Hi, we need a small flying ball for next year's toy range. A child of eight or older wakes it and throws it from the hand. It hovers inside a see-through lattice cage, shows coloured light all round, and comes back if it's thrown leaning back. No remote and no phone. It's a cheap shelf toy, so cost decides most arguments, and we plan on 300,000 a year.

It has to suit a child's hand: no more than 100 mm in any direction and 30 g at most. I want about six minutes of hovering on a charge, and a full charge in half an hour from the Micro-USB lead we already pack with other toys. The body of that plug is 10.6 x 8.5 mm. The outside must stay still in the hand while the ball runs, and a catching hand mustn't meet any propeller. It should stop by itself when it's caught or hits something. Children will pinch it hard between thumb and finger, top to bottom, so count on 30 N there. They'll also drop it on hard floors from 1.5 m, and it should still fly afterwards.

We're a plastics moulder with a hand assembly line. Keep to moulds that open straight, without side slides. The line has small presses, glue and soldering irons, but no welding.

---

**What the throw and the catch ask**

I aim for 26.5 g, which leaves some of the 30 g free. Hovering then takes 0.0265 × 9.81 = 0.26 N. The hard cases come from hands and floors: 30 N from pole to pole, and a 1.5 m fall that brings 0.0265 × 9.81 × 1.5 = 0.39 J.

**One propeller, and somewhere for its reaction to go**

Two propellers turning opposite ways would cancel their torque. The second motor weighs 5.1 g and dropping the vanes saves only about 2 g, so the ball would sit at the 30 g limit and cost one more motor. It would also need lamps on every side.

I use one propeller and let its reaction spin the whole core the other way. Four vanes on the core brake it: 1.4 mN m shared by four vanes at about 27 mm radius is 13 mN of drag each. I estimate that the core settles near 2,700 rpm. That spin does two more jobs. It holds the launch tilt like a gyroscope, and it sweeps one arc of lamps round 45 times a second, which the eye sees as rings.

If the cage were fixed to the core it would spin in the hand, so the cage runs free on pivots at both poles.

**Propeller, motor and cell**

The propeller is 59 mm across. Its tips pass 2.2 mm inside the lamp arc, so there is little room for more. The ideal power for 0.26 N through that disc is 0.26^1.5 / √(2 × 1.2 × 0.00273) = 1.6 W. Real blades need about twice that.

The motor is a coreless 8.5 x 20 mm type, wound for 45,000 rpm at 3.7 V, which is 0.785 mN m per amp. At 1.9 A it makes 1.49 mN m, enough for 1.4 mN m plus its own friction. At 25,000 rpm against the core it needs 2.06 V, plus 1.9 A × 0.58 ohm warm, so about 3.2 V. A 39,000 rpm winding of 0.6 ohm would need about 3.6 V once warm, and the cell falls below that well before six minutes are over. The winding is therefore a condition of purchase. The controller limits a start to 5.3 A, which gives 4 mN m.

Lamps and logic add 0.07 A, so a 200 mAh cell lasts at best 0.2 / 1.97 = 0.102 h, or 6.1 minutes. A 20 x 20 mm cell laid flat has a 28 mm diagonal and would widen the 26 mm body that sits in the propeller's inflow. Stood upright, the 20 x 8 mm end has a 21.5 mm diagonal and fits.

**Pivots that cost almost nothing**

Small ball bearings would work, but they cost more than the job needs. In flight the cage, about 6 g, hangs on the domed tip of a 2 mm steel pin under a hardened disc. Even rubbing at the pin's full radius, 0.063 N × 0.2 × 1 mm is 0.013 mN m, one hundredth of the reaction torque.

At the bottom the motor's own 1.2 mm shaft reaches through the propeller into a still acetal column and stands on a 1.2 mm steel ball. The core has 0.4 mm of float, so in flight the shaft lifts off the ball. The rear end of the shaft bears on a second hardened disc in the frame's floor, which keeps lift and pinch out of the motor's brushes.

**A pinch from pole to pole**

Once the upper spokes have bent through the 0.4 mm of float, most of the 30 N goes from the upper hub and its disc into the pin, the cover's ribs, the edge of the control board, the frame, its floor and disc, the shaft, the ball, the column and the lower hub. The column's wall sees 30 N / 10.2 mm² = 2.9 MPa, and its seat under the ball 30 N / 1.02 mm² = 29 MPa, which acetal bears. The danger is that its foot tilts. The lower pole therefore has spokes 4.2 to 5.4 mm deep, where the upper ones are 1.1 mm, and the lower ribs deepen toward the pole. I estimate that the column stays upright to about 34 N.

The cover's four ribs are also near their limit. Shared equally, each takes 7.5 N on an 8.6 mm arm, about 34 MPa with a strip of roof counted in.

**A cage that leaves the mould straight**

Holes cut square to a sphere would need slides near the equator. Here core and cavity shut on each other in every cell, along a line that is level through each rung and slopes across the opening. Ribs are 1.0 mm wide and 1.3 mm deep. The material is polypropylene, which is light and bends before it cracks.

Polypropylene glues badly, so the halves snap. Seven loops hang from the upper half behind the band and spring over lugs on the lower half, with about 0.55 mm of engagement and 0.15 mm of room past the catch. A lip with 0.1 mm of radial play centres the halves and keeps a knock from unhooking them.

**The core: air, light and balance**

Frame, cover and lamp carrier are ABS, because it is stiff and takes glue. The frame is one moulding: cell cup, motor sleeve and vanes. Its side vents run up to the rim, so they need no slides. Air enters there, passes the cell and leaves along the motor, which sheds 1.9² × 0.58 = 2.1 W in its winding.

Twelve lamps sit on a curved board backed by a moulded carrier. The carrier's edge stands 0.4 mm proud, so it takes a knock before the board does, and it clears the cage's loops by 3.0 mm. The outer part of the vane opposite is 4.2 mm thick to balance the arc.

Everything electric turns with the core, so there is no slip ring. Three cell leads and two motor leads rise through notches in the control board, with slack, into plugs rated 2.5 A. Starts at 5.3 A exceed that rating for up to 0.2 s; the plug's maker has to allow that, or the start limit must come down. An accelerometer tells the controller to cut the motor on a knock.

**Charging and waking through the top**

Socket and button sit 7 mm either side of the axis, under the windows of the upper pole. The socket's mouth is 1.9 mm below the ring, and the 8.5 mm plug body clears the central knob by 7 − 4.25 − 2.5 = 0.25 mm. Pulling the plug lifts the core. After about 0.9 mm its cover lands on the ring's foot, which spares the thin spokes.

**Order of assembly and service**

1. Solder the sockets and switch to the board and stick a pad under it. Press the pin into the cover and the propeller onto the shaft. Glue the lamp arc to its carrier.
2. Glue the disc and motor into the frame. Add pad, cell and board, then the lamps, and solder the arc's tab.
3. Push in both plugs, fit button cap and cover, and drive two screws.
4. Press the ball into the column, the column into the lower cage and the other disc into the upper hub. Grease the pivots, stand the core in the column and snap the cage shut.

With the cage unsnapped, two screws give access to the control board and its plugs. To change the cell, the arc's tab must be unsoldered first. The motor is glued and goes with its frame.

**Check against the brief**

- Size: met as drawn, 86.4 x 86.4 x 88.6 mm over the hubs; the soft foot and cap on the hubs still have to fit within 100 mm.
- Mass: 26.5 g by estimate; to be weighed.
- Hover of six minutes: not shown. The 6.1 by current draw needs all 200 mAh at nearly 10C and above 3.2 V, where a cell gives less. Its discharge curve has to settle the cell's size; to be tested, as are lift and the return flight.
- Charge: 200 mAh at 0.5 A is 24 minutes without the taper toward full, which may add only 6. Whether it does less has to be worked out from the cell's charge curve; to be tested.
- Micro-USB lead: the plug's body clears the knob by only 0.25 mm; how well it seats in a socket 1.9 mm below the ring is to be tested.
- Still outside: friction is low enough on paper; to be tested.
- Hand and propeller: a flat palm on an undented cage stays over 10 mm from the propeller. The tallest cells are 8.7 mm high and lie level with the propeller, so a small finger pushed in can reach it. Not met for that case. Every cell through which a finger can get there needs one more rung, which leaves (8.7 − 0.9) / 2 = 3.9 mm at most and costs some mass and airflow; the wide cells next to the band need upright bars instead, as another rung there would keep the mould from opening straight. These bars would stand over the snap loops in the upper half and under the lugs in the lower one. The loops' windows and the lugs' catches are formed by steel that comes in through the same cells, so the bars' place and shape have to be worked out. Whether a pushing finger can still spread such thin rungs and bars is to be tested.
- Stop on a catch or knock: provided for; to be tested with the firmware.
- Pinch of 30 N: to be tested. Column and cover ribs have little margin.
- Drop of 1.5 m: the weakest point. Square on the lower hub I expect elastic behaviour only to about 0.3 m. From 1.5 m the ball may sink about 0.7 mm into the column, so this target isn't met. The lower hub needs a soft foot that takes up the other 0.39 × (1 − 0.3 / 1.5) = 0.31 J with no more force than a 0.3 m fall brings now. Whether the 100 − 88.6 = 11.4 mm of height left is enough for it has to be worked out, and it costs mass. On the upper hub the core's 0.0205 × 9.81 × 1.5 = 0.30 J meets the cover's ribs. Holding them to 30 N takes 0.30 J / 30 N = 10 mm of give, which isn't there, so that hub needs a soft cap, no wider than the knob so that the plug still passes. As the cap must share the 11.4 mm with the foot, it can't give 10 mm, and the cover's ribs must be made stronger too. To be tested.
- Straight-opening moulds, no welding: met as drawn; the column's 0.08 mm ring and the groove for it spring off the mould. The upright bars of the closer lattice still have to be placed so that the moulds open straight.
- Cost: not costed; parts, moulds and line time at 300,000 a year have to be, before release.

Two more weak spots stay open. A hard squeeze across the band can push the light lattice onto the core, where a vane or the carrier touches first; the force for that has to be worked out, and the band stiffened if a child can reach it. The button lies 1.9 mm below the ring in a window 8 mm across, so an adult may need a fingernail; if a child's fingertip can't press it, the window must grow.

I haven't yet drawn the closer lattice, the soft foot, the soft cap or the stronger cover ribs into the model that follows. All four hold up its release, and with their mass added I must work out the hover time again.

design.py (build123d, millimetres) builds the pieces and their assembly, and ends with product, the parts list, where each made piece names the folder of its shop programs. Its other words: bodies: what moves as one, the first standing still; joins: how the copies of a body hold; joints: a tree, each at 0 in the pose drawn; holds_by: the pair that keeps a setting, or hand, or load; cables: drawn only; order: each copy with the way it comes from, and how far; show: about six seconds of the product at work; stands: false if it is held, hung or bolted down; yearly: how many are made in a year; spec: the ratings, loads, sizes and flows of such a product; drives: what moves each axis; balances: it walks, flies, swims or balances. Part 1 of 2:

FILE: design.py
"""Caged flying ball: a lattice cage, a lit core that spins freely in it, and one propeller driven from the core."""
import math
from functools import cache

from build123d import *


# Heights are measured from the centre of the ball.
BALL_D, BALL_H = 86.4, 88.6
CENTRE_Z = 45.1  # the lower hub stands further out than the upper one
DRAFT = math.tan(math.radians(1))
RIB_TAPER = 0.6
LOW_DRAFT = math.tan(math.radians(RIB_TAPER))
WALL = 0.9

# Cage lattice: narrow and wide columns of cells in turn, between zigzag ribs
CAGE_R, CAGE_INNER_R = 42.9, 41.6
BAND_H, BAND_INNER_R, SEAM_CHAMFER, BAND_CHAMFER = 3.6, 42.1, 0.15, 0.2
LIP_R, LIP_H, LIP_PLAY = 42.6, 1.2, 0.1
PAIRS = 7
PAIR_ANGLE = 360 / PAIRS
RIB_W, RUNG_D, RUNG_R, RUNG_LAND = 1.0, 0.9, 42.3, 0.5
RIB_ANGLE = 11.8  # from the middle of a narrow column to its rib, at the band
NARROW_RUNGS = [(12.5, RIB_ANGLE), (24, RIB_ANGLE), (35.5, 11.5), (47, 11), (58.5, 10.5), (70, 9)]  # latitude, angle of the rib there
WIDE_RUNGS = [(16.5, RIB_ANGLE), (29.5, 12.8), (41, 13.6), (53, 14.8), (64, 16)]
THICK_RIB_W, THICK_RIB_L, THICK_RIB_R0 = 2.9, 12.4, 40.5

# Poles
RING_R, RING_INNER_R, RING_Z, RING_RIB_ANGLE = 12.4, 11.3, 40.6, 10
RING_TOP = 41.8
SPOKES, SPOKE_W, SPOKE_ANGLE, WINDOW_CORNER = 3, 1.8, 18, 1.6
SPOKE_Z, SPOKE_PARTING, RING_FOOT = 40.7, 41.2, 38.7
HUB_D, KNOB_D, HUB_TOP = 6.6, 5.0, BALL_H - CENTRE_Z
LOW_SPOKE_TOP, LOW_RING_FOOT, WEB_LATITUDE = 43.0, 37.6, 50  # spokes, ring and ribs are deep at the lower pole, to hold the column upright in a pinch

# Snaps behind the band: bails on the upper half, lugs on the lower
BAIL_R0, BAIL_R1, BAIL_W, BAIL_FLANK, BAIL_WINDOW = 41.2, 42.06, 8.4, 38, 3.0
CATCH_Z, LUG_R, LUG_W, LUG_LAND, KEY_W = -2.3, 41.45, 2.6, 0.4, 1.2
SNAP_ROOM = 0.15  # between a lug's catch and its bail's bar, with the seam shut
LUG_Z = CATCH_Z + SNAP_ROOM
REBATE_H = LIP_H + 2 * LIP_PLAY

# Pivots: each is a point of hard steel on hard steel, greased
PIN_D, PIVOT_BORE, PIN_SEAT, FLOAT = 2.0, 2.2, 1.98, 0.4
KNURL_RISE, KNURL_L, KNURL_TEETH = 0.09, 2.0, 12
TOP_PIN_L, TOP_PIN_Z, TOP_BOSS_D, TOP_BOSS_Z = 7, 34.9, 4.0, 38.0
PLATE_D, PLATE_T, PLATE_SEAT = 2.0, 0.3, 1.94
TOP_PLATE_Z = TOP_PIN_Z + TOP_PIN_L + FLOAT
THRUST_BALL_D, BALL_SEAT = 1.2, 1.14
LOW_BOSS_D, LOW_BOSS_TOP, LOW_BOSS_FLOOR = 6.0, -LOW_RING_FOOT, -43.9
COLUMN_D, COLUMN_TOP_D = 4.2, 3.9
BUSH_D, BUSH_SEAT, BUSH_FLANGE_D, BUSH_FLANGE_H = 3.8, 3.72, 5.0, 0.8
BUSH_TOP, BUSH_BORE, BUSH_LAND, BUSH_MOUTH = -17.0, 1.4, 1.6, 2.2
HOLLOW_D, HOLLOW_TOP_D, HOLLOW_TOP = 2.1, 1.7, -24.5
BEAD_D, BEAD_Z, BEAD_H = 3.96, -40.8, 1.2

# Core frame
BODY_R, RIM_R = 13.0, 12.9
BODY_Z0, RIM_Z, RIM_T = 1.0, 33.2, 1.0
FLOOR_Z, FLOOR_T, SPAR_T = 9.3, 1.0, 1.1
MOTOR_D, MOTOR_L, MOTOR_NOSE, SHAFT_D, SHAFT_L = 8.5, 20, 0.5, 1.2, 10
STOP_RING_D, STOP_RING_L, STOP_RING_PLAY = 2.2, 0.5, 0.2
MOTOR_Z = FLOOR_Z - PLATE_T
NOSE_Z = MOTOR_Z - MOTOR_L - MOTOR_NOSE
SHAFT_TIP_Z = NOSE_Z - SHAFT_L
MOTOR_SEAT, SLEEVE_L, SEAT_L, SLEEVE_SLOT = 8.6, 12, 3.2, 3.2
AIR_HOLE_D, AIR_HOLE_R, AIR_HOLE_ANGLE = 4.6, 8.0, 140
VENT_W, VENT_L, VENT_ANGLES = 5, 19, (20, 133)
VANES, VANE_R = 4, 38.2  # further out than the lamp arc, so that a vane takes a knock from the side
VANE_CAMBER = [(-10.5, -3.7), (0, 5.0), (6.5, 8.3)]  # across the vane and height, from trailing to leading edge
VANE_ROOT, VANE_WIDEST, VANE_FLOOR = 4.5, 8.5, -5.0
SPAR = [(4.9, 5.0), (13, 1.2), (22, 2.2), (31.5, 4.2)]  # radius and height of its lower edge
WEIGHT_T, WEIGHT_R, WEIGHT_INSET = 4.2, 23.3, 0.25
POCKET_X, POCKET_L, POCKET_Z0, POCKET_Z1, SLOT_W = 30.0, 3.4, 2.6, 7.6, 1.0
ARC_PLAY, ARC_WAY = 0.1, 3.2
SCREW_D, SCREW_L, SCREW_R, SCREW_ANGLE, PILOT_D, CLEAR_D, POST_D = 1.4, 8, 9.4, 40, 1.1, 1.7, 2.9
LEDGE_R, LEDGE_ANGLE = 10.8, 150

# Cell and boards
CELL_W, CELL_T, CELL_H, CELL_PLAY, CELL_SWELL = 20, 8, 20, 0.2, 0.8
GUARD_W, GUARD_T, GUARD_H, GUARD_Z, GUARD_SHIFT = 10, 1.6, 4, 16, 1.5  # the protection circuit, folded onto one face of the cell
GUIDE_Y, GUIDE_L, GUIDE_T, GUIDE_TOP = 9.6, 3.0, 1.05, 22
PAD_L, PAD_W, PAD_T, PAD_CORNER, PAD_FITTED = 18, 7, 1.0, 1.0, 0.65
CELL_Z = FLOOR_Z + FLOOR_T + PAD_FITTED
BOARD_D, BOARD_T = 23.2, 0.8
BOARD_Z = CELL_Z + CELL_H + PAD_FITTED
BOARD_TOP = BOARD_Z + BOARD_T
PORT_Y, BUTTON_Y = -7.0, 7.0
PORT_W, PORT_T = 7.5, 2.45
PORT_H = 7.5  # so high that the body of a seated Micro-USB plug stays outside the cage
BUTTON_D, BUTTON_TOP = 1.8, 39.9
BUTTON_TRAVEL, SWITCH_SIZE, SWITCH_H = 0.2, (3.9, 2.9, 1.4), 2.0
CAP_Z, CAP_FLANGE_D, CAP_PLAY = BOARD_TOP + SWITCH_H, 3.2, 0.15
CHARGE_LAMP_AT = (3.9, 8.7)
PLUG_PITCH, PLUG_FRONT, PLUG_BACK, PLUG_Z, PLUG_H, PLUG_EAR, PLUG_GRIP = 1.2, 2.0, 2.5, 0.35, 1.25, 0.4, 0.06  # Molex Pico-EZmate
CELL_SOCKET, MOTOR_SOCKET = Location((-4.6, -1.4), 270), Location((-5.45, 4.7), 180)
LEAD_D, LEAD_BEND, LEAD_NOTCH = 0.65, 2.1, 1.0
LAMP_PAD_X, LAMP_PAD_Y, LAMP_PAD_Z = (8.5, 10.0), 1.35, 33.0
LAMPS, LAMP_R, LAMP_TOP, LAMP_PITCH = 12, 36.6, 61.5, 9.5
ARC_R0, ARC_R1, ARC_END, ARC_TOP = 34.5, 37.8, -49, 35.6
TAB_X, TAB_Z, SILL_Z, ROUTER_R = 7.4, 30.8, 31.8, 0.5
CARRIER_R0, CARRIER_R, CARRIER_T, CARRIER_X, TOOTH_ARM = 35.0, 38.2, 1.0, 13.2, 3.0
CARRIER_FOOT, CARRIER_LUG = 2, 57  # degrees
POCKET_Y, POCKET_W = CARRIER_T / 2, BOARD_T + CARRIER_T + 2 * ARC_PLAY

# Core cover
COVER_TOP, COVER_ROUND = 38.0, 2.4
BEZEL_TOP, COLLAR_TOP = 39.3, 38.9
COVER_Z = RIM_Z + 0.2  # clear of the frame's rim, so that the screws clamp the board
ROOF_T, BEAM_Z, WELL_D, WELL_Z, RECESS_D, RECESS_Z = 1.0, 34.2, 3.0, 35.4, 5.0, 37.3

# Propeller: radius, chord, thickness, pitch angle and height of each blade section
BLADE = [(1.2, 3.0, 1.0, 30, -13.8), (4, 5.0, 0.95, 30, -13.6), (8, 7.6, 0.95, 25, -13.3), (14, 8.1, 0.9, 18, -13.0),
         (19, 7.2, 0.9, 14, -12.85), (24, 6.0, 0.85, 11.5, -12.75), (27.5, 4.5, 0.85, 10, -12.65), (29.5, 2.8, 0.8, 9.5, -12.6)]
PROP_TOP = NOSE_Z - STOP_RING_PLAY - STOP_RING_L
PROP_HUB_D, PROP_HUB_L, PROP_BORE = 4.4, 3.5, 1.17
BLADE_EDGE, BLADE_CAMBER = 0.5, 0.06

UP = (Align.CENTER, Align.CENTER, Align.MIN)
DOWN = (Align.CENTER, Align.CENTER, Align.MAX)


def polar(radius, angle):
    return radius * math.cos(math.radians(angle)), radius * math.sin(math.radians(angle))


def along(line, x):
    """The value at x on a line of (x, value) points."""
    line = sorted(line)
    x = min(max(x, line[0][0]), line[-1][0])
    return next(a[1] + (b[1] - a[1]) * (x - a[0]) / (b[0] - a[0]) for a, b in zip(line, line[1:]) if x <= b[0])


def turned(points):
    """A body of revolution about Z from (radius, height) points."""
    with BuildPart(mode=Mode.PRIVATE) as body:
        with BuildSketch(Plane.XZ):
            Polygon(*points, align=None)
        revolve(axis=Axis.Z)
    return body.part


SCREWS_AT = [polar(SCREW_R, SCREW_ANGLE), polar(SCREW_R, SCREW_ANGLE + 180)]

# Cage

RIB_PATH = [(CAGE_R + 2, RIB_ANGLE), *((polar(RUNG_R, lat)[0], angle) for lat, angle in NARROW_RUNGS + WIDE_RUNGS), (RING_R - 0.4, RING_RIB_ANGLE)]


def parting(rungs):
    """Radius and height of the line on which the mould shuts in one column: level through each rung, sloping across each cell."""
    line = [(CAGE_R + 2, BAND_H - BAND_CHAMFER), (BAND_INNER_R - 0.05, BAND_H - BAND_CHAMFER)]
    for r, z in (polar(RUNG_R, lat) for lat, _ in rungs):
        line += [(r + RUNG_LAND, z), (r - RUNG_LAND, z)]
    return line + [(RING_R - 0.4, RING_Z)]


def rib_edge(r, wide, width=0.0):
    """Where the edge of a rib of that width lies at radius r, seen from a column that is centred on +X."""
    angle = along(RIB_PATH, r)
    return polar(r, (PAIR_ANGLE / 2 - angle if wide else angle) - math.degrees(width / 2 / r))


def column(wide, rib_w):
    """The opening between two ribs, drafted both ways from the parting line."""
    line = parting(WIDE_RUNGS if wide else NARROW_RUNGS)
    corners = [polar(RUNG_R, lat)[0] for lat, _ in (NARROW_RUNGS if wide else WIDE_RUNGS)[1:]]
    side = [(*rib_edge(r, wide, rib_w), along(line, r)) for r in sorted([r for r, _ in line] + corners, reverse=True)]

    def outline(level=None):
        half = side if level is None else [(x, y + abs(level - z) * DRAFT, level) for x, y, z in side]
        return half + [(x, -y, z) for x, y, z in reversed(half)]

    low, middle, high = outline(-1), outline(), outline(CAGE_R + 1)
    flanks = [(a[k - 1], a[k], b[k], b[k - 1]) for a, b in ((low, middle), (middle, high)) for k in range(len(middle))]
    with BuildPart(mode=Mode.PRIVATE) as opening:
        add(Solid(Shell([Face(Wire.make_polygon(points)) for points in (low, high, *flanks)])))
        ring = turned([(0, -2), (RING_R - RING_Z * LOW_DRAFT, -2), (RING_R, RING_Z), (RING_R - 0.05, CAGE_R + 2), (0, CAGE_R + 2)])
        add(ring, rotation=(0, 0, 180), mode=Mode.SUBTRACT)
    return opening.part.rotate(Axis.Z, wide * PAIR_ANGLE / 2)


def dome(webs=False):
    """Lattice and half of the band: what both halves of the cage share. With webs, the ribs deepen inward toward the pole."""
    with BuildPart(mode=Mode.PRIVATE) as half:
        with BuildSketch(Plane.XZ.rotated((0, 0, RIB_ANGLE + 5))):
            Circle(CAGE_R)
            Circle(CAGE_INNER_R, mode=Mode.SUBTRACT)
            if webs:
                foot, middle = LOW_RING_FOOT + 0.1, (CAGE_R + CAGE_INNER_R) / 2
                Polygon((0, foot), (RING_R + 0.3, foot), polar(CAGE_INNER_R + 0.05, WEB_LATITUDE), *(polar(middle, lat) for lat in range(WEB_LATITUDE, 91, 10)), align=None)
            with Locations((RING_R - 0.6, 0)):
                Rectangle(CAGE_R, CAGE_R, align=(Align.MIN, Align.MIN), mode=Mode.INTERSECT)
        revolve(axis=Axis.Z)
        bars = []
        for rungs, wide in ((NARROW_RUNGS, False), (WIDE_RUNGS, True)):
            opening = column(wide, RIB_W)
            with PolarLocations(0, PAIRS):
                add(opening, mode=Mode.SUBTRACT)
            for lat, angle in rungs:
                section = Plane.XZ * Pos(polar(RUNG_R, lat)) * Rot(0, 0, 90) * Face(Wire.make_circle(RUNG_D / 2))
                bars.append(Rot(0, 0, angle if wide else -angle) * Solid.revolve(section, PAIR_ANGLE - 2 * angle if wide else 2 * angle, Axis.Z))
        with PolarLocations(0, PAIRS):
            add(bars)
        r, top = BALL_D / 2, BAND_H - BAND_CHAMFER
        add(turned([(BAND_INNER_R + top * DRAFT, 0), (r - SEAM_CHAMFER, 0), (r, SEAM_CHAMFER), (r - top * DRAFT, top),
                    (r - top * DRAFT - BAND_CHAMFER, BAND_H), (BAND_INNER_R + BAND_CHAMFER, BAND_H), (BAND_INNER_R, top)]))
    return half.part


def pole(inside, outside):
    """Hub, spokes and ring, dome up, from their inner and outer line."""
    r = RING_R - 0.08
    with BuildPart(mode=Mode.PRIVATE) as wheel:
        add(turned([*inside, (r - 0.02, inside[-1][1]), (r, RING_Z), (r - 0.05, RING_TOP - 0.25), (r - 0.3, RING_TOP), *outside]))
        with BuildSketch(Plane.XY.offset(SPOKE_PARTING)) as windows:
            Circle(RING_INNER_R)
            Circle(HUB_D / 2, mode=Mode.SUBTRACT)
            with PolarLocations(0, SPOKES, SPOKE_ANGLE):
                Rectangle(RING_R, SPOKE_W, align=(Align.MIN, Align.CENTER), mode=Mode.SUBTRACT)
            fillet(windows.vertices(), WINDOW_CORNER)
        extrude(amount=4, both=True, taper=-RIB_TAPER, mode=Mode.SUBTRACT)
    return wheel.part


def bead(r):
    """The ring on the bush, and its groove, on a wall of radius r"""
    return (r, BEAD_Z - BEAD_H / 2), (r + (BEAD_D - BUSH_D) / 2, BEAD_Z), (r, BEAD_Z + BEAD_H / 2)


@cache
def make_upper_cage():
    top = BAND_H - BAND_CHAMFER
    with BuildPart(mode=Mode.PRIVATE) as bail:
        # A loop hangs behind the band in each wide column; its slanted flanks let a vane glance off
        with BuildSketch(Plane.XY.offset(top)):
            Circle(BAIL_R1)
            Circle(BAIL_R0, mode=Mode.SUBTRACT)
            with Locations((BAIL_R1, 0)):
                Trapezoid(BAIL_W, 1.5, BAIL_FLANK, rotation=90, align=(Align.CENTER, Align.MIN), mode=Mode.INTERSECT)
        extrude(amount=-top - BAND_H, taper=RIB_TAPER)
        with BuildSketch(Plane.YZ.offset(BAIL_R0 - 1)):
            with Locations((0, CATCH_Z)):
                Trapezoid(BAIL_WINDOW + 0.25, 2 * BAND_H, 89, align=(Align.CENTER, Align.MAX), rotation=180)
        extrude(amount=3, mode=Mode.SUBTRACT)
        add(turned([(BAIL_R1 - 0.3, -BAND_H), (BAIL_R1 + 0.3, -BAND_H), (BAIL_R1 + 0.3, 0.9 - BAND_H)]), mode=Mode.SUBTRACT)
        with BuildSketch(Plane.XY.offset(REBATE_H)):
            Circle(LIP_R)
            Circle(BAIL_R1 - 0.04, mode=Mode.SUBTRACT)
            Rectangle(LIP_R, BAIL_W - 1, align=(Align.MIN, Align.CENTER), mode=Mode.INTERSECT)
        extrude(amount=top - REBATE_H)
    with BuildPart(mode=Mode.PRIVATE) as rebate:
        # Room for the lip of the lower half; every second rib runs on through it as a key
        r = LIP_R + LIP_PLAY
        add(turned([(CAGE_INNER_R - 0.5, 0), (r, 0), (r - 0.05, REBATE_H), (CAGE_INNER_R - 0.5, REBATE_H)]))
        with PolarLocations(BAND_INNER_R, PAIRS, RIB_ANGLE):
            Box(3, KEY_W, BAND_H, mode=Mode.SUBTRACT)
    with BuildPart() as cage:
        add(dome())
        add(rebate.part, mode=Mode.SUBTRACT)
        with PolarLocations(0, PAIRS, PAIR_ANGLE / 2):
            add(bail.part)
        # Flat spokes, level with the ring, and a knob that takes the thumb
        # The ring's foot runs just clear of the cover; when the charging plug is pulled, it stops the core and spares the spokes
        boss, knob = TOP_BOSS_D / 2, KNOB_D / 2
        add(pole([(0, TOP_BOSS_Z), (boss, TOP_BOSS_Z), (boss + 0.05, SPOKE_Z), (RING_INNER_R - 0.3, SPOKE_Z), (RING_INNER_R + 0.15, RING_FOOT)],
                 [(knob, RING_TOP), (knob - 0.35, HUB_TOP - 0.6), (knob - 1.1, HUB_TOP), (0, HUB_TOP)]))
        # Bore for the top pin; in flight the plate in its end comes down by the float, onto the pin's tip
        r, seat, floor = PIVOT_BORE / 2, PLATE_SEAT / 2, TOP_PLATE_Z + PLATE_T
        add(turned([(0, TOP_BOSS_Z), (r + 0.45, TOP_BOSS_Z), (r, TOP_BOSS_Z + 0.6), (r, TOP_PLATE_Z - 0.2), (seat, TOP_PLATE_Z), (seat, floor), (0, floor)]), mode=Mode.SUBTRACT)
    return cage.part


@cache
def make_lower_cage():
    with BuildPart(mode=Mode.PRIVATE) as thick_rib:
        # The first length of every second rib
        with BuildSketch(Plane.XZ):
            Circle(CAGE_R + 0.1)
            Circle(CAGE_INNER_R - 0.1, mode=Mode.SUBTRACT)
            Polygon((THICK_RIB_R0, 0), (BALL_D, 0), (BALL_D, THICK_RIB_L), (THICK_RIB_R0 - THICK_RIB_L * LOW_DRAFT, THICK_RIB_L), align=None, mode=Mode.INTERSECT)
        extrude(amount=THICK_RIB_W, both=True)
        add([column(wide, THICK_RIB_W).rotate(Axis.Z, -RIB_ANGLE) for wide in (False, True)], mode=Mode.SUBTRACT)
    with BuildPart(mode=Mode.PRIVATE) as lug:
        # A ramp spreads the bail, whose bar then springs under the square catch with the seam shut
        with BuildSketch(Plane.XZ):
            Polygon((LIP_R, 0), (BAND_INNER_R + 0.1, 0), (LUG_R, LUG_Z + LUG_LAND), (LUG_R, LUG_Z), (LIP_R, LUG_Z), align=None)
        extrude(amount=LUG_W / 2, both=True)
    with BuildPart(mode=Mode.PRIVATE) as lip:
        # The lip keeps a knock from pushing a lug out of its bail, and its gaps key the halves
        r = BAND_INNER_R + (BAND_H - BAND_CHAMFER) * DRAFT
        add(turned([(r, 0), (LIP_R, 0), (LIP_R - 0.02, LIP_H - 0.4), (LIP_R - 0.15, LIP_H), (r + 0.02, LIP_H)]))
        with BuildPart(mode=Mode.PRIVATE) as gap:
            with BuildSketch(Plane.YZ.offset(CAGE_INNER_R)):
                half = KEY_W / 2 + LIP_PLAY
                Polygon((-half, 0), (half, 0), (half, LIP_H / 2), (half + 0.5, LIP_H), (-half - 0.5, LIP_H), (-half, LIP_H / 2), align=None)
            extrude(amount=2)
        with PolarLocations(0, PAIRS, RIB_ANGLE):
            add(gap.part, mode=Mode.SUBTRACT)
    with BuildPart() as cage:
        add(dome(webs=True).mirror(Plane.XY))
        add(lip.part)
        with PolarLocations(0, PAIRS, RIB_ANGLE):
            add(thick_rib.part.mirror(Plane.XY))
        with PolarLocations(0, PAIRS, PAIR_ANGLE / 2):
            add(lug.part)
        # Deep spokes, and a hub with the seat of the bush
        r = LOW_BOSS_D / 2
        add(pole([(0, LOW_RING_FOOT)], [(RING_INNER_R + 0.15, RING_TOP), (r, LOW_SPOKE_TOP), (r - 0.1, CENTRE_Z - 0.6), (r - 0.6, CENTRE_Z), (0, CENTRE_Z)]).mirror(Plane.XY))
        r = BUSH_SEAT / 2
        add(turned([(0, LOW_BOSS_FLOOR), (r, LOW_BOSS_FLOOR), *bead(r), (r, LOW_BOSS_TOP - 0.3), (r + 0.3, LOW_BOSS_TOP), (0, LOW_BOSS_TOP)]), mode=Mode.SUBTRACT)
    return cage.part


def make_pivot_bush():
    """The column under the propeller. It stands still in the lower hub and carries the motor's shaft close to the motor."""
    r, flange, bottom, shoulder = BUSH_D / 2, BUSH_FLANGE_D / 2, LOW_BOSS_FLOOR + 0.2, LOW_BOSS_TOP + BUSH_FLANGE_H
    bore, seat, centre = BUSH_BORE / 2, BALL_SEAT / 2, SHAFT_TIP_Z - THRUST_BALL_D / 2
    with BuildPart() as bush:
        with BuildSketch(Plane.XZ):
            Polygon((0, HOLLOW_TOP), (HOLLOW_TOP_D / 2, HOLLOW_TOP), (HOLLOW_D / 2, bottom), (r - 0.3, bottom), (r, bottom + 0.5), *bead(r), (r, LOW_BOSS_TOP), (flange, LOW_BOSS_TOP),
                    (flange - 0.02, shoulder), (COLUMN_D / 2 + 0.05, shoulder), (COLUMN_TOP_D / 2 - 0.05, BUSH_TOP), (0, BUSH_TOP), align=None)
            # A funnel and a short land let the column lean without bending the shaft, whose tip stands on the ball
            Polygon((0, centre), (seat, centre), (seat, SHAFT_TIP_Z - 0.3), (bore, SHAFT_TIP_Z - 0.15), (bore, SHAFT_TIP_Z + BUSH_LAND), (BUSH_MOUTH / 2, BUSH_TOP), (0, BUSH_TOP),
                    align=None, mode=Mode.SUBTRACT)
            with Locations((0, centre)):
                Circle(seat, mode=Mode.SUBTRACT)
        revolve(axis=Axis.Z)
    return bush.part


# Core

def body_r(z):
    """Outer radius of the core's body at a height."""
    return RIM_R + (RIM_Z - z) * LOW_DRAFT


def bore_r(z):
    """Inner radius of the cell's room at a height."""
    return RIM_R - RIM_T - (RIM_Z - z) * LOW_DRAFT


def under_vane(x0, x1, y0, y1):
    """The room under the middle surface of a vane, which the lower mould half fills."""
    lean = (FLOOR_Z - VANE_FLOOR) * 3 * DRAFT
    with BuildPart(mode=Mode.PRIVATE) as room:
        with BuildSketch(Plane.YZ.offset(x0)):
            with BuildLine():
                ThreePointArc(*VANE_CAMBER)
                Polyline(VANE_CAMBER[-1], (VANE_CAMBER[-1][0], VANE_FLOOR), (VANE_CAMBER[0][0], VANE_FLOOR), VANE_CAMBER[0])
            make_face()
            Polygon((y0 - lean, VANE_FLOOR), (y1 + lean, VANE_FLOOR), (y1, FLOOR_Z), (y0, FLOOR_Z), align=None, mode=Mode.INTERSECT)
        extrude(amount=x1 - x0, dir=(1, 0, 0))
    return room.part


def vane_shell(below, above):
    """The room from so far below a vane's middle surface to so far above it."""
    camber = Edge.make_three_point_arc(*VANE_CAMBER)
    with BuildPart(mode=Mode.PRIVATE) as shell:
        with BuildSketch(Plane.YZ):
            with Locations(camber.arc_center):
                Circle(camber.radius + above)
                Circle(camber.radius - below, mode=Mode.SUBTRACT)
        extrude(amount=VANE_R + 1, dir=(1, 0, 0))
    return shell.part


def vane_plan():
    with BuildSketch(mode=Mode.PRIVATE) as plan:
        Polygon((0, VANE_ROOT), (0, -VANE_ROOT), (BODY_R + 3, -VANE_ROOT), (VANE_R - 9, -VANE_WIDEST), (VANE_R + 1, -VANE_WIDEST), (VANE_R + 1, VANE_ROOT), align=None)
        Circle(VANE_R, mode=Mode.INTERSECT)
        fillet(plan.vertices().filter_by(lambda v: v.X > BODY_R), 4)
    return plan.sketch


def vane():
    """A cambered paddle whose drag takes up the motor's torque and adds some lift."""
    with BuildPart(mode=Mode.PRIVATE) as paddle:
        with BuildSketch(Plane.XY.offset(VANE_FLOOR)):
            add(vane_plan())
            Circle(BODY_R - WALL / 2, mode=Mode.SUBTRACT)
        extrude(amount=FLOOR_Z + 1 - VANE_FLOOR)
        add(vane_shell(WALL / 2, WALL / 2), mode=Mode.INTERSECT)
    return paddle.part


def counterweight(side):
    """A drafted pad on the upper (1) or the lower (-1) face of a vane."""
    height = FLOOR_Z + 1 - VANE_FLOOR
    with BuildPart(mode=Mode.PRIVATE) as pad:
        with BuildSketch(Plane.XY.offset(VANE_FLOOR + height * (side < 0))):
            add(vane_plan())
            offset(amount=-WEIGHT_INSET)
            Rectangle(2 * WEIGHT_R, VANE_R, mode=Mode.SUBTRACT)
        extrude(amount=side * height, taper=1)
        add(vane_shell(*(0, WEIGHT_T / 2)[::side]), mode=Mode.INTERSECT)
    return pad.part


@cache
def make_core_frame():
    floor, sleeve_z, seat = FLOOR_Z + FLOOR_T, FLOOR_Z - SLEEVE_L, MOTOR_SEAT / 2
    mouth, skirt, vane_z = seat + SLEEVE_L * LOW_DRAFT, body_r(BODY_Z0) - WALL, VANE_CAMBER[1][1]
    with BuildPart() as frame:
        # Cup for the cell above the floor; skirt and motor sleeve (8.5 mm coreless motor) below it, with the seat of a thrust plate
        with BuildSketch(Plane.XZ):
            plate = PLATE_D / 2 + 0.05
            Polygon((0, FLOOR_Z), (plate, FLOOR_Z), (plate, MOTOR_Z), (seat, MOTOR_Z), (mouth, sleeve_z + 0.4), (mouth + 0.1, sleeve_z), (mouth + WALL + 0.05, sleeve_z),
                    (mouth + WALL + 0.05 + SLEEVE_L * LOW_DRAFT, FLOOR_Z), (skirt - (FLOOR_Z - BODY_Z0) * DRAFT, FLOOR_Z), (skirt, BODY_Z0), (body_r(BODY_Z0), BODY_Z0), (RIM_R, RIM_Z),
                    (bore_r(RIM_Z), RIM_Z), (bore_r(floor), floor), (0, floor), align=None)
        revolve(axis=Axis.Z)
        # Slots bare the motor's can, and the longest passes its leads; a rib on each finger centres it while the glue sets
        for k in range(VANES):
            angle = (k + 0.5) * 360 / VANES
            with BuildSketch(Plane.YZ.rotated((0, 0, angle)).offset(seat - 1)):
                with Locations((0, sleeve_z)):
                    Trapezoid(SLEEVE_SLOT + 0.4, MOTOR_Z - sleeve_z - (k != 1) * SEAT_L, 89, align=(Align.CENTER, Align.MIN))
            extrude(amount=3, mode=Mode.SUBTRACT)
        with BuildPart(mode=Mode.PRIVATE) as centring_rib:
            with BuildSketch(Plane.XY.offset(sleeve_z + 0.5)):
                Polygon((MOTOR_D / 2, 0), (seat + 0.5, -0.5), (seat + 0.5, 0.5), align=None)
            extrude(amount=SLEEVE_L - 0.5)
            with BuildSketch(Plane.XZ):
                Polygon((seat - 0.1, sleeve_z), (mouth, sleeve_z), (mouth, sleeve_z + 0.5), (seat - 0.1, sleeve_z + 1.2), align=None)
            extrude(amount=1, both=True, mode=Mode.SUBTRACT)
        relief, paddle = under_vane(seat + 3, BODY_R + 2, -VANE_ROOT - 0.1, VANE_ROOT + 0.1), vane()
        with PolarLocations(0, VANES):
            add(centring_rib.part)
            add(relief, mode=Mode.SUBTRACT)
            add(paddle)
        # The vane opposite the lamp arc is thickened until it balances the arc
        add([counterweight(side) for side in (1, -1)], rotation=(0, 0, 180))
        # A spar runs from the sleeve out under each vane
        with BuildPart(mode=Mode.PRIVATE) as spar:
            with BuildSketch(Plane.XY.offset(FLOOR_Z)):
                Rectangle(VANE_R, SPAR_T, align=(Align.MIN, Align.CENTER))
            extrude(amount=BODY_Z0 - FLOOR_Z, taper=RIB_TAPER)
            with BuildSketch(Plane.XZ):
                Polygon(*SPAR, (SPAR[-1][0], vane_z), (BODY_R - WALL / 2, vane_z), (BODY_R - WALL / 2, FLOOR_Z), (SPAR[0][0], FLOOR_Z), align=None)
            extrude(amount=WALL, both=True, mode=Mode.INTERSECT)
        with PolarLocations(0, VANES):
            add(spar.part)
        # Vents: the propeller draws air in here, past the cell, through the floor and along the motor
        for angle in (*VENT_ANGLES, *(a + 180 for a in VENT_ANGLES)):
            with BuildSketch(Plane.YZ.rotated((0, 0, angle)).offset(RIM_R - 2)) as vent:
                with Locations((0, RIM_Z)):
                    Trapezoid(VENT_W + 0.3, VENT_L, 89, align=(Align.CENTER, Align.MIN), rotation=180)
                fillet(vent.vertices().group_by(Axis.Y)[0], 1.2)
            extrude(amount=3, mode=Mode.SUBTRACT)
        # One of the holes in the floor also passes the motor's plug
        with BuildSketch(Plane.XY.offset(FLOOR_Z)):
            with PolarLocations(AIR_HOLE_R, 2, AIR_HOLE_ANGLE):
                Circle(AIR_HOLE_D / 2)
        extrude(amount=FLOOR_T, mode=Mode.SUBTRACT)
        # Ribs carry the board, two of them with screw posts; the round noses of two more stand at the cell's edges
        with BuildSketch(Plane.XY.offset(BOARD_Z)):
            for angle, r in ((SCREW_ANGLE, LEDGE_R - 0.4), (LEDGE_ANGLE, LEDGE_R), (90, CELL_W / 2 + CELL_PLAY + (BOARD_Z - floor) * LOW_DRAFT)):
                with PolarLocations((r + RIM_R - 0.3) / 2, 2, angle):
                    SlotOverall(RIM_R - 0.3 - r, GUIDE_T)
        extrude(amount=floor - BOARD_Z, taper=-RIB_TAPER)
        # Round-nosed guides take the cell by its edges, with room for it to swell by a tenth
        with BuildSketch(Plane.XY.offset(GUIDE_TOP)):
            with GridLocations(CELL_T + CELL_SWELL + GUIDE_T + 2 * (GUIDE_TOP - floor) * LOW_DRAFT, 2 * GUIDE_Y, 2, 2):
                SlotOverall(GUIDE_L, GUIDE_T, rotation=90)
        extrude(amount=floor - GUIDE_TOP, taper=-RIB_TAPER)
        with Locations(*[(*at, floor) for at in SCREWS_AT]):
            Cone(POST_D / 2 + (BOARD_Z - floor) * LOW_DRAFT, POST_D / 2, BOARD_Z - floor, align=UP)
        r, tip = PILOT_D / 2, WELL_Z - SCREW_L - 1
        pilot = turned([(0, tip), (r - 0.04, tip), (r + 0.01, BOARD_Z - 0.3), (SCREW_D / 2, BOARD_Z), (0, BOARD_Z)])
        with Locations(*SCREWS_AT):
            add(pilot, mode=Mode.SUBTRACT)
        # The lamp arc passes through one vane; its carrier hooks into a pocket there, its tab over a notch in the rim
        with Locations((POCKET_X + POCKET_L / 2 + WALL / 2, 0, BODY_Z0)):
            Box(VANE_R - POCKET_X, ARC_WAY, FLOOR_Z - BODY_Z0, align=(Align.MIN, Align.CENTER, Align.MIN), mode=Mode.SUBTRACT)
        with BuildSketch(Plane.XY.offset(vane_z)):
            with Locations((POCKET_X, POCKET_Y)):
                Rectangle(POCKET_L + 2 * WALL + 0.1, POCKET_W + 2 * WALL + 0.1)
        waist = frame.pending_faces[0]
        extrude(amount=POCKET_Z1 - vane_z, taper=RIB_TAPER)
        extrude(waist, amount=POCKET_Z0 - WALL - vane_z, taper=RIB_TAPER)
        with BuildSketch(Plane.XY.offset(POCKET_Z0)):
            with Locations((POCKET_X, POCKET_Y)):
                Rectangle(POCKET_L, POCKET_W)
        extrude(amount=POCKET_Z1 - POCKET_Z0, taper=-RIB_TAPER, mode=Mode.SUBTRACT)
        with Locations((RIM_R, 0, SILL_Z)):
            Box(3, SLOT_W, 2, align=UP, mode=Mode.SUBTRACT)
    return frame.part


def make_lamp_carrier():
    """Backs the lamp arc on its leading side and stands proud of its edge. Lies flat, as the arc does."""
    x1, x0, end = POCKET_X + POCKET_L / 2 - ARC_PLAY, POCKET_X - POCKET_L / 2 + ARC_PLAY, ARC_END - CARRIER_FOOT
    with BuildPart() as carrier:
        with BuildSketch(Plane.XY.offset(-CARRIER_T)) as outline:
            Circle(CARRIER_R)
            Circle(CARRIER_R0, mode=Mode.SUBTRACT)
            Polygon((CARRIER_X, 0), polar(ARC_R0 - 5, end), polar(CARRIER_R + 5, end), (2 * CARRIER_R, 0), (CARRIER_R, CARRIER_R), (CARRIER_X, CARRIER_R), align=None, mode=Mode.INTERSECT)
            fillet(outline.vertices(), ROUTER_R)
            # The tooth goes into the vane's pocket
            tip = POCKET_Z0 + 0.4
            Polygon((x0 + 0.4, tip), (x1 - 0.4, tip), (x1, tip + 0.6), (x1, POCKET_Z1), (CARRIER_R0, POCKET_Z1), (CARRIER_R0, POCKET_Z1 + TOOTH_ARM), (x0, POCKET_Z1 + TOOTH_ARM), (x0, tip + 0.6), align=None)
            with Locations(polar(ARC_R0, CARRIER_LUG)):
                Circle(1.3)
        extrude(amount=CARRIER_T + BOARD_T)
        # Seat of the arc, which lies against the foot, the tooth's arm and the lug
        with BuildSketch():
            Circle(CARRIER_R + 1)
            Circle(ARC_R0 - ARC_PLAY / 2, mode=Mode.SUBTRACT)
            Polygon((0, 0), polar(2 * CARRIER_R, ARC_END - 0.1), (2 * CARRIER_R, CARRIER_R), (0, 2 * CARRIER_R), align=None, mode=Mode.INTERSECT)
        extrude(amount=BOARD_T, mode=Mode.SUBTRACT)
    return carrier.part


@cache
def make_core_cover():
    roof, inner = COVER_TOP - ROOF_T, RIM_R - RIM_T
    lean = (COVER_TOP - COVER_Z) * DRAFT
    with BuildPart() as cover:
        with BuildSketch(Plane.XZ) as section:
            Polygon((0, roof), (inner - lean, roof), (inner, COVER_Z), (RIM_R, COVER_Z), (RIM_R - lean, COVER_TOP), (0, COVER_TOP), align=None)
            fillet(section.vertices().filter_by(lambda v: v.X > 1 and v.Y > COVER_TOP - 0.1), COVER_ROUND)
            fillet(section.vertices().filter_by(lambda v: v.X > 1 and abs(v.Y - roof) < 0.1), COVER_ROUND - WALL)
        revolve(axis=Axis.Z)
        # Four ribs carry the top pin's load outward, centre the cover in the frame and press the board down
        with BuildPart(mode=Mode.PRIVATE) as rib:
            with BuildSketch(Plane.XZ):
                Polygon((1, BEAM_Z), (inner - 1.35, BEAM_Z), (inner - 1.3, BOARD_TOP), (inner - 0.35, BOARD_TOP), (inner - 0.05, BOARD_TOP + 0.3), (inner - 0.05, COVER_Z),
                        (inner + 0.3, COVER_Z), (inner + 0.3, roof - 1), (inner - 1.4, roof + 0.4), (1, roof + 0.4), align=None)
            extrude(amount=WALL / 2, both=True)
        for angle in (SCREW_ANGLE, LEDGE_ANGLE):
            with PolarLocations(0, 2, angle):
                add(rib.part)
        # Screw bosses, the heads sunk
        r, head = CLEAR_D / 2, WELL_D / 2
        boss = turned([(0, BOARD_TOP), (r + WALL, BOARD_TOP), (r + WALL + 0.1, WELL_Z - WALL), (head + WALL, WELL_Z - WALL), (head + WALL, roof + 0.1), (0, roof + 0.1)])
        hole = turned([(0, BOARD_TOP), (r, BOARD_TOP), (r + 0.05, WELL_Z), (head, WELL_Z), (head + 0.05, COVER_TOP), (0, COVER_TOP)])
        with Locations(*SCREWS_AT):
            add(boss)
            add(hole, mode=Mode.SUBTRACT)
        # Boss for the top pin, which is pressed down to its floor, in a recess that clears the cage's hub
        r, bore, recess = TOP_BOSS_D / 2, PIN_SEAT / 2, RECESS_D / 2
        add(turned([(0, TOP_PIN_Z - 1.1), (r, TOP_PIN_Z - 1.1), (r + 0.1, RECESS_Z - WALL), (recess + WALL - 0.3, RECESS_Z - WALL), (recess + WALL, roof + 0.1), (0, roof + 0.1)]))
        add(turned([(0, TOP_PIN_Z), (bore, TOP_PIN_Z), (bore, RECESS_Z - 0.25), (bore + 0.25, RECESS_Z), (recess, RECESS_Z), (recess + 0.1, COVER_TOP), (0, COVER_TOP)]), mode=Mode.SUBTRACT)
        # A collar round the button; the sleeve under it guides the cap and keeps it in
        bore, mouth = BUTTON_D / 2 + 0.15, CAP_Z + WALL + CAP_PLAY
        sleeve = turned([(0, mouth), (bore + WALL, mouth), (bore + WALL + 0.05, COVER_TOP - 0.5), (bore + WALL, COLLAR_TOP - 0.2), (bore + WALL - 0.2, COLLAR_TOP), (0, COLLAR_TOP)])
        guide = turned([(0, mouth), (bore + 0.25, mouth), (bore, mouth + 0.25), (bore, COLLAR_TOP), (0, COLLAR_TOP)])
        with Locations((0, BUTTON_Y)):
            add(sleeve)
            add(guide, mode=Mode.SUBTRACT)
        # A bezel backs the Micro-USB B socket against a plug's side pull
        opening = (PORT_W + 0.4, PORT_T + 0.4)
        with BuildSketch(Plane.XY.offset(roof + 0.2)):
            with Locations((0, PORT_Y)):
                RectangleRounded(*[side + 2 * WALL + 0.4 for side in opening], 1.5)
        extrude(amount=BEZEL_TOP - roof - 0.2, taper=1)
        # Openings for the socket and the charge lamp
        with BuildSketch(Plane.XY.offset(roof)):
            with Locations((0, PORT_Y)):
                RectangleRounded(*opening, 0.4)
            with Locations(CHARGE_LAMP_AT):
                Circle(0.6)
        extrude(amount=BEZEL_TOP - roof, mode=Mode.SUBTRACT)
        # Notch over the lamp arc
        with Locations((RIM_R, 0, ARC_TOP + 2 * ARC_PLAY)):
            Box(3, SLOT_W, 3, align=DOWN, mode=Mode.SUBTRACT)
    return cover.part


def make_button_cap():
    r, flange = BUTTON_D / 2, CAP_FLANGE_D / 2
    with BuildPart() as cap:
        # The flange lies on the switch, under the cover's sleeve
        with BuildSketch(Plane.XZ):
            Polygon((0, CAP_Z), (flange, CAP_Z), (flange - 0.02, CAP_Z + WALL), (r, CAP_Z + WALL), (r - 0.04, BUTTON_TOP), (0, BUTTON_TOP), align=None)
        revolve(axis=Axis.Z)
        fillet(cap.edges().sort_by(Axis.Z)[-1], 0.3)
    return cap.part


def blade_line(row, lift=0.0, bulge=0.0):
    """Leading edge, middle and trailing edge of a blade section."""
    r, chord, _, pitch, z = row
    y, rise = polar(chord / 2, pitch)
    return (r, -y, z + rise + lift), (r, 0, z + BLADE_CAMBER * chord + bulge), (r, y, z - rise + lift)


def blade_section(row):
    half = row[2] / 2 / math.cos(math.radians(row[3]))
    upper, lower = blade_line(row, BLADE_EDGE / 2, half), blade_line(row, -BLADE_EDGE / 2, -half)
    return Face(Wire([Edge.make_three_point_arc(*upper), Edge.make_line(upper[2], lower[2]), Edge.make_three_point_arc(*lower[::-1]), Edge.make_line(lower[0], upper[0])]))


@cache
def make_propeller():
    r, bore, bottom = PROP_HUB_D / 2, PROP_BORE / 2, PROP_TOP - PROP_HUB_L
    with BuildPart(mode=Mode.PRIVATE) as blade:
        loft([blade_section(row) for row in BLADE])
    with BuildPart() as propeller:
        # The hub is pressed onto the knurl as far as the shaft's stop ring, with the shaft's rear end on an anvil
        add(turned([(0, bottom), (r - 0.05, bottom), (r, BLADE[0][4]), (r - 0.05, PROP_TOP), (0, PROP_TOP)]))
        with PolarLocations(0, 2):
            add(blade.part)
        add(turned([(0, bottom), (bore, bottom), (bore, PROP_TOP - 0.3), (bore + 0.2, PROP_TOP), (0, PROP_TOP)]), mode=Mode.SUBTRACT)
    return propeller.part


# Boards and pads

SOCKETS = [(CELL_SOCKET, 3), (MOTOR_SOCKET, 2)]  # place and number of pins


def make_control_board():
    with BuildPart() as board:
        with BuildSketch():
            Circle(BOARD_D / 2)
            with Locations((BOARD_D / 2, 0)):
                SlotOverall(2 * (BOARD_D / 2 - TAB_X + 0.7), SLOT_W, mode=Mode.SUBTRACT)
            with Locations(*SCREWS_AT):
                Circle(CLEAR_D / 2, mode=Mode.SUBTRACT)
            # The leads come up through a notch behind each socket, so they are plugged in from above
            for place, pins in SOCKETS:
                with Locations(place * Pos(0, -PLUG_BACK - LEAD_NOTCH)):
                    RectangleRounded(pins * PLUG_PITCH + 0.5, 6, ROUTER_R, align=(Align.CENTER, Align.MAX), mode=Mode.SUBTRACT)
        extrude(amount=BOARD_T)
    return board.part


def make_lamp_arc():
    """Lies flat, with X along the ball's radius and Y along its axis."""
    hook = bore_r(SILL_Z) - 2 * ARC_PLAY
    with BuildPart() as board:
        with BuildSketch() as outline:
            Circle(ARC_R1)
            Circle(ARC_R0, mode=Mode.SUBTRACT)
            Polygon((TAB_X, 0), polar(ARC_R0 - 5, ARC_END), polar(ARC_R1 + 5, ARC_END), (2 * ARC_R1, 0), (ARC_R1, ARC_TOP), (TAB_X, ARC_TOP), align=None, mode=Mode.INTERSECT)
            # The tab hooks behind the frame's rim and is soldered in the control board's slot
            Polygon((TAB_X, TAB_Z), (hook, TAB_Z), (hook, ARC_R0), (TAB_X, ARC_R0), align=None)
            fillet(outline.vertices(), ROUTER_R)
        extrude(amount=BOARD_T)
    return board.part


def make_cell_pad():
    with BuildPart() as pad:
        with BuildSketch():
            RectangleRounded(PAD_L, PAD_W, PAD_CORNER)
        extrude(amount=PAD_T)
    return pad.part


# Bought parts

def knurl(d, z):
    """A straight knurl rolled on a shank, from a height upward: its crests bite into the plastic."""
    with BuildPart(mode=Mode.PRIVATE) as teeth:
        with BuildSketch(Plane.XY.offset(z)):
            Polygon(*[polar(d / 2 + KNURL_RISE * (-1) ** k, k * 180 / KNURL_TEETH) for k in range(2 * KNURL_TEETH)], align=None)
        extrude(amount=KNURL_L)
    return teeth.part


def domed(d, length):
    """A ground rod with a chamfered foot and a domed top."""
    r = d / 2
    with BuildPart(mode=Mode.PRIVATE) as rod:
        with BuildSketch(Plane.XZ):
            with BuildLine():
                Polyline((0, length), (0, 0), (0.8 * r, 0), (r, 0.2 * r), (r, length - 0.4 * r))
                TangentArc((0, length), (r, length - 0.4 * r), tangent=(1, 0))
            make_face()
        revolve(axis=Axis.Z)
    return rod.part


def make_motor():
    with BuildPart() as can:
        Cylinder(MOTOR_D / 2, MOTOR_L, align=DOWN)
        chamfer(can.edges().filter_by(GeomType.CIRCLE), 0.3)
        Cylinder(1.3, MOTOR_L + MOTOR_NOSE, align=DOWN)
        Hole(SHAFT_D / 2 + 0.02)
    return can.part


def make_motor_shaft():
    """Its rear end, flush with the motor's cap, bears on the frame's plate: no lift, landing or pinch reaches the brushes."""
    with BuildPart() as shaft:
        add(domed(SHAFT_D, MOTOR_Z - SHAFT_TIP_Z))
        with Locations((0, 0, PROP_TOP - SHAFT_TIP_Z)):
            Cylinder(STOP_RING_D / 2, STOP_RING_L, align=UP)
        add(knurl(SHAFT_D, PROP_TOP - SHAFT_TIP_Z - KNURL_L - 0.5))
    return shaft.part


def make_thrust_plate():
    with BuildPart() as plate:
        Cylinder(PLATE_D / 2, PLATE_T, align=UP)
    return plate.part

def make_thrust_ball():
    with BuildPart() as ball:
        Sphere(THRUST_BALL_D / 2)
    return ball.part


def plug_outline(pins, grip=0.0):
    """Its ears key the plug; the leads leave toward -Y."""
    half, front, ear = (pins * PLUG_PITCH + 0.1 + grip) / 2, PLUG_FRONT - 0.6, 0.7 - PLUG_BACK
    side = [(half, -PLUG_BACK), (half, ear), (half + PLUG_EAR, ear), (half + PLUG_EAR, front)]
    return side + [(-x, y) for x, y in reversed(side)]


def make_lead_socket(pins):
    with BuildPart() as socket:
        with Locations((0, -PLUG_BACK)):
            Box(pins * PLUG_PITCH + 1.8, PLUG_FRONT + PLUG_BACK, PLUG_Z + PLUG_H - 0.2, align=(Align.CENTER, Align.MIN, Align.MIN))
        with BuildSketch(Plane.XY.offset(PLUG_Z)):
            Polygon(*plug_outline(pins), align=None)
        extrude(amount=PLUG_H, mode=Mode.SUBTRACT)
    return socket.part


def make_lead_plug(pins):
    with BuildPart() as plug:
        with BuildSketch(Plane.XY.offset(PLUG_Z)):
            Polygon(*plug_outline(pins, PLUG_GRIP), align=None)
        extrude(amount=PLUG_H)
    return plug.part


def make_cell():
    with BuildPart() as cell:
        Box(CELL_W, CELL_T, CELL_H, align=UP)
        fillet(cell.edges(), 1.2)
        with Locations((GUARD_SHIFT, CELL_T / 2, GUARD_Z)):
            Box(GUARD_W, GUARD_T, GUARD_H, align=(Align.CENTER, Align.MIN, Align.CENTER))
    return cell.part


def usb_outline(width, depth, corner):
    return [(-width / 2, depth / 2), (-width / 2, corner - depth / 2), (corner - width / 2, -depth / 2), (width / 2 - corner, -depth / 2), (width / 2, corner - depth / 2), (width / 2, depth / 2)]


def make_usb_socket():
    with BuildPart() as socket:
        with BuildSketch():
            Polygon(*usb_outline(PORT_W, PORT_T, 0.93), align=None)
        extrude(amount=PORT_H)
        # Mouth and tongue to the Micro-USB B standard
        with BuildSketch(Plane.XY.offset(PORT_H)):
            Polygon(*usb_outline(6.9, 1.85, 0.75), align=None)
            with Locations((0, 0.3)):
                Rectangle(5.0, 0.6, mode=Mode.SUBTRACT)
        extrude(amount=-3.5, mode=Mode.SUBTRACT)
    return socket.part


def make_switch():
    with BuildPart() as switch:
        Box(*SWITCH_SIZE, align=UP)
        with Locations((0, 0, SWITCH_SIZE[2] / 2 - BUTTON_TRAVEL)):
            Cylinder(BUTTON_D / 2 + 0.03, SWITCH_SIZE[2], align=UP, mode=Mode.SUBTRACT)
    return switch.part


def make_button():
    with BuildPart() as button:
        with Locations((0, 0, SWITCH_SIZE[2] / 2)):
            Cylinder(BUTTON_D / 2, SWITCH_H - SWITCH_SIZE[2] / 2, align=UP)
        fillet(button.edges().sort_by(Axis.Z)[-1], 0.15)
    return button.part


def make_top_pin():
    with BuildPart() as pin:
        add(domed(PIN_D, TOP_PIN_L))
        add(knurl(PIN_D, 0.2))
    return pin.part


def make_screw():
    with BuildPart() as screw:
        add(turned([(0, -SCREW_L), (0.15, -SCREW_L), (SCREW_D / 2, 1.1 - SCREW_L), (SCREW_D / 2, 0), (1.35, 0), (1.35, 0.7), (0.95, 1.15), (0, 1.15)]))
        with BuildSketch(Plane.XY.offset(1.15)):
            Rectangle(1.4, 0.35)
            Rectangle(0.35, 1.4)
        extrude(amount=-0.7, mode=Mode.SUBTRACT)
    return screw.part


CORE = Location((0, 0, CENTRE_Z))
CAGE = Location((0, 0, CENTRE_Z), (0, 0, -90))
ON_BOARD = CORE * Location((0, 0, BOARD_TOP))
ON_ARC = CORE * Location((0, BOARD_T / 2, 0), (90, 0, 0))

if __name__ == "__main__":
    pad, screw, plate = make_cell_pad(), make_screw(), make_thrust_plate()
    assembly = Compound(children=[
        CAGE * make_lower_cage(),  # Lower cage-1
        CAGE * make_upper_cage(),  # Upper cage-1
        CORE * make_pivot_bush(),  # Pivot bush-1
        CORE * Location((0, 0, SHAFT_TIP_Z - THRUST_BALL_D / 2)) * make_thrust_ball(),  # Thrust ball-1
        *[CORE * Location((0, 0, z)) * plate for z in (TOP_PLATE_Z, MOTOR_Z)],  # Thrust plate
        CORE * make_core_frame(),  # Core frame-1
        CORE * make_core_cover(),  # Core cover-1
        CORE * Location((0, 0, MOTOR_Z)) * make_motor(),  # Motor-1
        CORE * Location((0, 0, SHAFT_TIP_Z)) * make_motor_shaft(),  # Motor shaft-1
        CORE * Location((0, 0, 0), (0, 0, 90)) * make_propeller(),  # Propeller-1
        CORE * Location((0, 0, TOP_PIN_Z)) * make_top_pin(),  # Top pin-1
        CORE * Location((0, 0, CELL_Z), (0, 0, 90)) * make_cell(),  # Cell-1
        *[CORE * Location((0, 0, z), (0, 0, 90)) * pad for z in (FLOOR_Z + FLOOR_T, BOARD_Z - PAD_T)],  # Cell pad
        CORE * Location((0, 0, BOARD_Z)) * make_control_board(),  # Control board-1
        ON_ARC * make_lamp_arc(),  # Lamp arc-1
        ON_ARC * make_lamp_carrier(),  # Lamp carrier-1
        ON_BOARD * CELL_SOCKET * make_lead_socket(3),  # Cell socket-1
        ON_BOARD * CELL_SOCKET * make_lead_plug(3),  # Cell plug-1
        ON_BOARD * MOTOR_SOCKET * make_lead_socket(2),  # Motor socket-1
        ON_BOARD * MOTOR_SOCKET * make_lead_plug(2),  # Motor plug-1
        ON_BOARD * Location((0, PORT_Y, 0)) * make_usb_socket(),  # USB socket-1
        ON_BOARD * Location((0, BUTTON_Y, 0)) * make_switch(),  # Switch-1
        ON_BOARD * Location((0, BUTTON_Y, 0)) * make_button(),  # Button-1
        CORE * Location((0, BUTTON_Y, 0)) * make_button_cap(),  # Button cap-1
        *[CORE * Location((*at, WELL_Z)) * screw for at in SCREWS_AT],  # Cover screw
    ])


def lead(finish, *points):
    """A lead on the core through (place, direction) points."""
    return {"d": LEAD_D, "finish": finish, "through": [["core", [round(v, 2) for v in (x, y, z + CENTRE_Z)], [round(v, 2) for v in way]] for (x, y, z), way in points]}


def into_plug(place, pins, k):
    """Up through the board's notch and round into pin k of a plug."""
    x, z = (k - (pins - 1) / 2) * PLUG_PITCH, BOARD_TOP + PLUG_Z + PLUG_H / 2
    rise, end = (place * Pos(x, -PLUG_BACK - LEAD_BEND, z - LEAD_BEND)).position, (place * Pos(x, -PLUG_BACK, z)).position
    return [(tuple(rise), (0, 0, 1)), (tuple(end), (*polar(1, place.orientation.Z + 90), 0))]


def cell_lead(finish, k):
    """Hangs from the protection circuit in a loop of slack beside the cell."""
    rise, end = into_plug(CELL_SOCKET, 3, k)
    (x1, y, _), x0, top = rise[0], -(CELL_T + GUARD_T) / 2, CELL_Z + GUARD_Z - GUARD_H / 2
    turn = top - 5
    return lead(finish, ((x0, y, top), (0, 0, -1)), ((x0, y, turn), (0, 0, -1)), (((x0 + x1) / 2, y, turn - (x0 - x1) / 2), (-1, 0, 0)), ((x1, y, turn), (0, 0, 1)), rise, end)


def motor_lead(finish, k):
    """Leaves the motor's cap through the long slot and the floor, and rises in a bow of slack."""
    def at(r, z):
        return tuple((Rot(0, 0, AIR_HOLE_ANGLE) * Pos(r, (k - 0.5) * 0.9, z)).position)

    start, r = MOTOR_Z - 1.2, MOTOR_D / 2
    return lead(finish, (at(r, start), (*polar(1, AIR_HOLE_ANGLE), 0)), (at(r + 2.4, start + 2.4), (0, 0, 1)), ((-8.2 - k, 3.6 - 0.6 * k, CELL_Z + 8), (0, 0, 1)), *into_plug(MOTOR_SOCKET, 2, k))


MOTOR = "coreless motor 8520, 3.7 V 2 A, 0.45 ohm, 45000 rpm, hardened 1.2 mm through shaft with knurl and stop ring"
SWITCH = "tact switch 3.9 x 2.9 x 2 mm, 0.2 mm travel, 12 V 50 mA, 1.6 N"
product = {
    "name": "Caged flying ball",
    "yearly": 300000,
    "pieces": {
        "Upper cage": {"folder": "upper_cage", "material": "PP", "finish": "#c2188f plastic"},
        "Lower cage": {"folder": "lower_cage", "material": "PP", "finish": "#c2188f plastic"},
        "Pivot bush": {"folder": "pivot_bush", "material": "acetal (POM)", "finish": "#c8c8d0 plastic"},
        "Core frame": {"folder": "core_frame", "material": "ABS", "finish": "#a9a9b2 plastic"},
        "Core cover": {"folder": "core_cover", "material": "ABS", "finish": "#a9a9b2 plastic"},
        "Lamp carrier": {"folder": "lamp_carrier", "material": "ABS", "finish": "#a9a9b2 plastic"},
        "Button cap": {"folder": "button_cap", "material": "ABS", "finish": "black plastic"},
        "Propeller": {"folder": "propeller", "material": "PP", "finish": "#c8c8d0 plastic"},
        "Cell pad": {"folder": "cell_pad", "material": "foam", "finish": "black foam"},
        "Control board": {"folder": "control_board", "material": "FR4", "finish": "green plastic"},
        "Lamp arc": {"folder": "lamp_arc", "material": "FR4", "finish": "black plastic"},
        "Motor": {"bought": MOTOR, "finish": "nickel", "grams": 4.85},
        "Motor shaft": {"bought": MOTOR, "finish": "stainless steel", "grams": 0.28},
        "Thrust plate": {"bought": "thrust disc 2 x 0.3, hardened and lapped", "finish": "stainless steel", "grams": 0.007},
        "Thrust ball": {"bought": "BALL 1.2"},
        "Cell": {"bought": "lithium-polymer cell 802020, 3.7 V 200 mAh, 30C discharge, 3C charge, with protection circuit and thermistor", "finish": "#c4c6ca plastic", "grams": 5.3},
        "Cell socket": {"bought": "Molex Pico-EZmate header 78171-0003, 2.5 A", "finish": "black plastic", "grams": 0.04},
        "Cell plug": {"bought": "Molex Pico-EZmate plug 78172-0003, 2.5 A", "finish": "white plastic", "grams": 0.035},
        "Motor socket": {"bought": "Molex Pico-EZmate header 78171-0002, 2.5 A", "finish": "black plastic", "grams": 0.03},
        "Motor plug": {"bought": "Molex Pico-EZmate plug 78172-0002, 2.5 A", "finish": "white plastic", "grams": 0.025},
        "USB socket": {"bought": "Micro-USB B socket, upright, 7.5 mm high, 0.7 mm legs, 5 V 1.8 A", "finish": "nickel", "grams": 0.35},  # its legs end inside the board
        "Switch": {"bought": SWITCH, "finish": "stainless steel", "grams": 0.035},
        "Button": {"bought": SWITCH, "finish": "black plastic", "grams": 0.005},
        "Top pin": {"bought": "knurled pin 2 x 7 with domed end, hardened and ground", "finish": "stainless steel", "grams": 0.17},
        "Cover screw": {"bought": "TAPPING 1.4x8"},
    },
    "bodies": {
        "cage": ["Lower cage-1", "Upper cage-1", "Pivot bush-1", "Thrust ball-1", "Thrust plate-1"],
        "core": ["Core frame-1", "Core cover-1", "Motor-1", "Thrust plate-2", "Top pin-1", "Cell-1", "Cell pad-1", "Cell pad-2", "Control board-1", "Lamp arc-1", "Lamp carrier-1",
                 "Cell socket-1", "Cell plug-1", "Motor socket-1", "Motor plug-1", "USB socket-1", "Switch-1", "Cover screw-1", "Cover screw-2"],
        "rotor": ["Motor shaft-1", "Propeller-1"],
        "button": ["Button-1", "Button cap-1"],
    },
    "joins": [
        ["Upper cage-1", "Lower cage-1", "snap"],
        ["Pivot bush-1", "Lower cage-1", "press"],  # down to its flange, where its ring sits in the groove
        ["Thrust ball-1", "Pivot bush-1", "press"],
        ["Thrust plate-1", "Upper cage-1", "press"],
        ["Thrust plate-2", "Core frame-1", "glue"],
        ["Motor-1", "Core frame-1", "glue"],
        ["Top pin-1", "Core cover-1", "press"],
        ["Propeller-1", "Motor shaft-1", "press"],
        ["Cell pad-1", "Core frame-1", "glue"],  # both pads are self-adhesive
        ["Cell pad-2", "Control board-1", "glue"],
        ["Lamp arc-1", "Lamp carrier-1", "glue"],
        ["Lamp carrier-1", "Core frame-1", "glue"],
        ["Lamp arc-1", "Control board-1", "solder"],
        ["Cell socket-1", "Control board-1", "solder"],
        ["Motor socket-1", "Control board-1", "solder"],
        ["Cell plug-1", "Cell socket-1", "press"],
        ["Motor plug-1", "Motor socket-1", "press"],
        ["USB socket-1", "Control board-1", "solder"],
        ["Switch-1", "Control board-1", "solder"],
        ["Button cap-1", "Button-1", "rests"],
    ],
    "joints": [
        # The core runs free, turned by the motor's reaction; its float along the axis is no joint here
        {"name": "core spin", "type": "hinge", "on": "cage", "moves": "core", "at": [0, 0, CENTRE_Z + TOP_BOSS_Z + 2], "axis": [0, 0, 1], "holds_by": "load"},
        {"name": "propeller", "type": "hinge", "on": "core", "moves": "rotor", "at": [0, 0, CENTRE_Z + MOTOR_Z - MOTOR_L], "axis": [0, 0, -1]},
        # The range is the switch's travel; the cap has free play above it
        {"name": "button", "type": "slide", "on": "core", "moves": "button", "at": [0, BUTTON_Y, CENTRE_Z + BOARD_TOP + 1], "axis": [0, 0, -1], "range": [0, BUTTON_TRAVEL],
         "holds_by": ["Switch-1", "Button-1"]},
    ],
    # Estimated hover: propeller 22,300 rpm, core 2,700 rpm the other way, 1.39 mN m, 1.9 A and 3.15 V at the warm motor. At 3.7 V the lift is over 1.2 times the weight.
    "drives": [{"joint": "propeller", "by": ["Motor-1", "Motor shaft-1"], "rated": 0.0015, "peak": 0.004, "speed": 25000 * 6}],
    "balances": True,  # it flies
    "stands": False,  # it is held or in the air, and rolls when put down
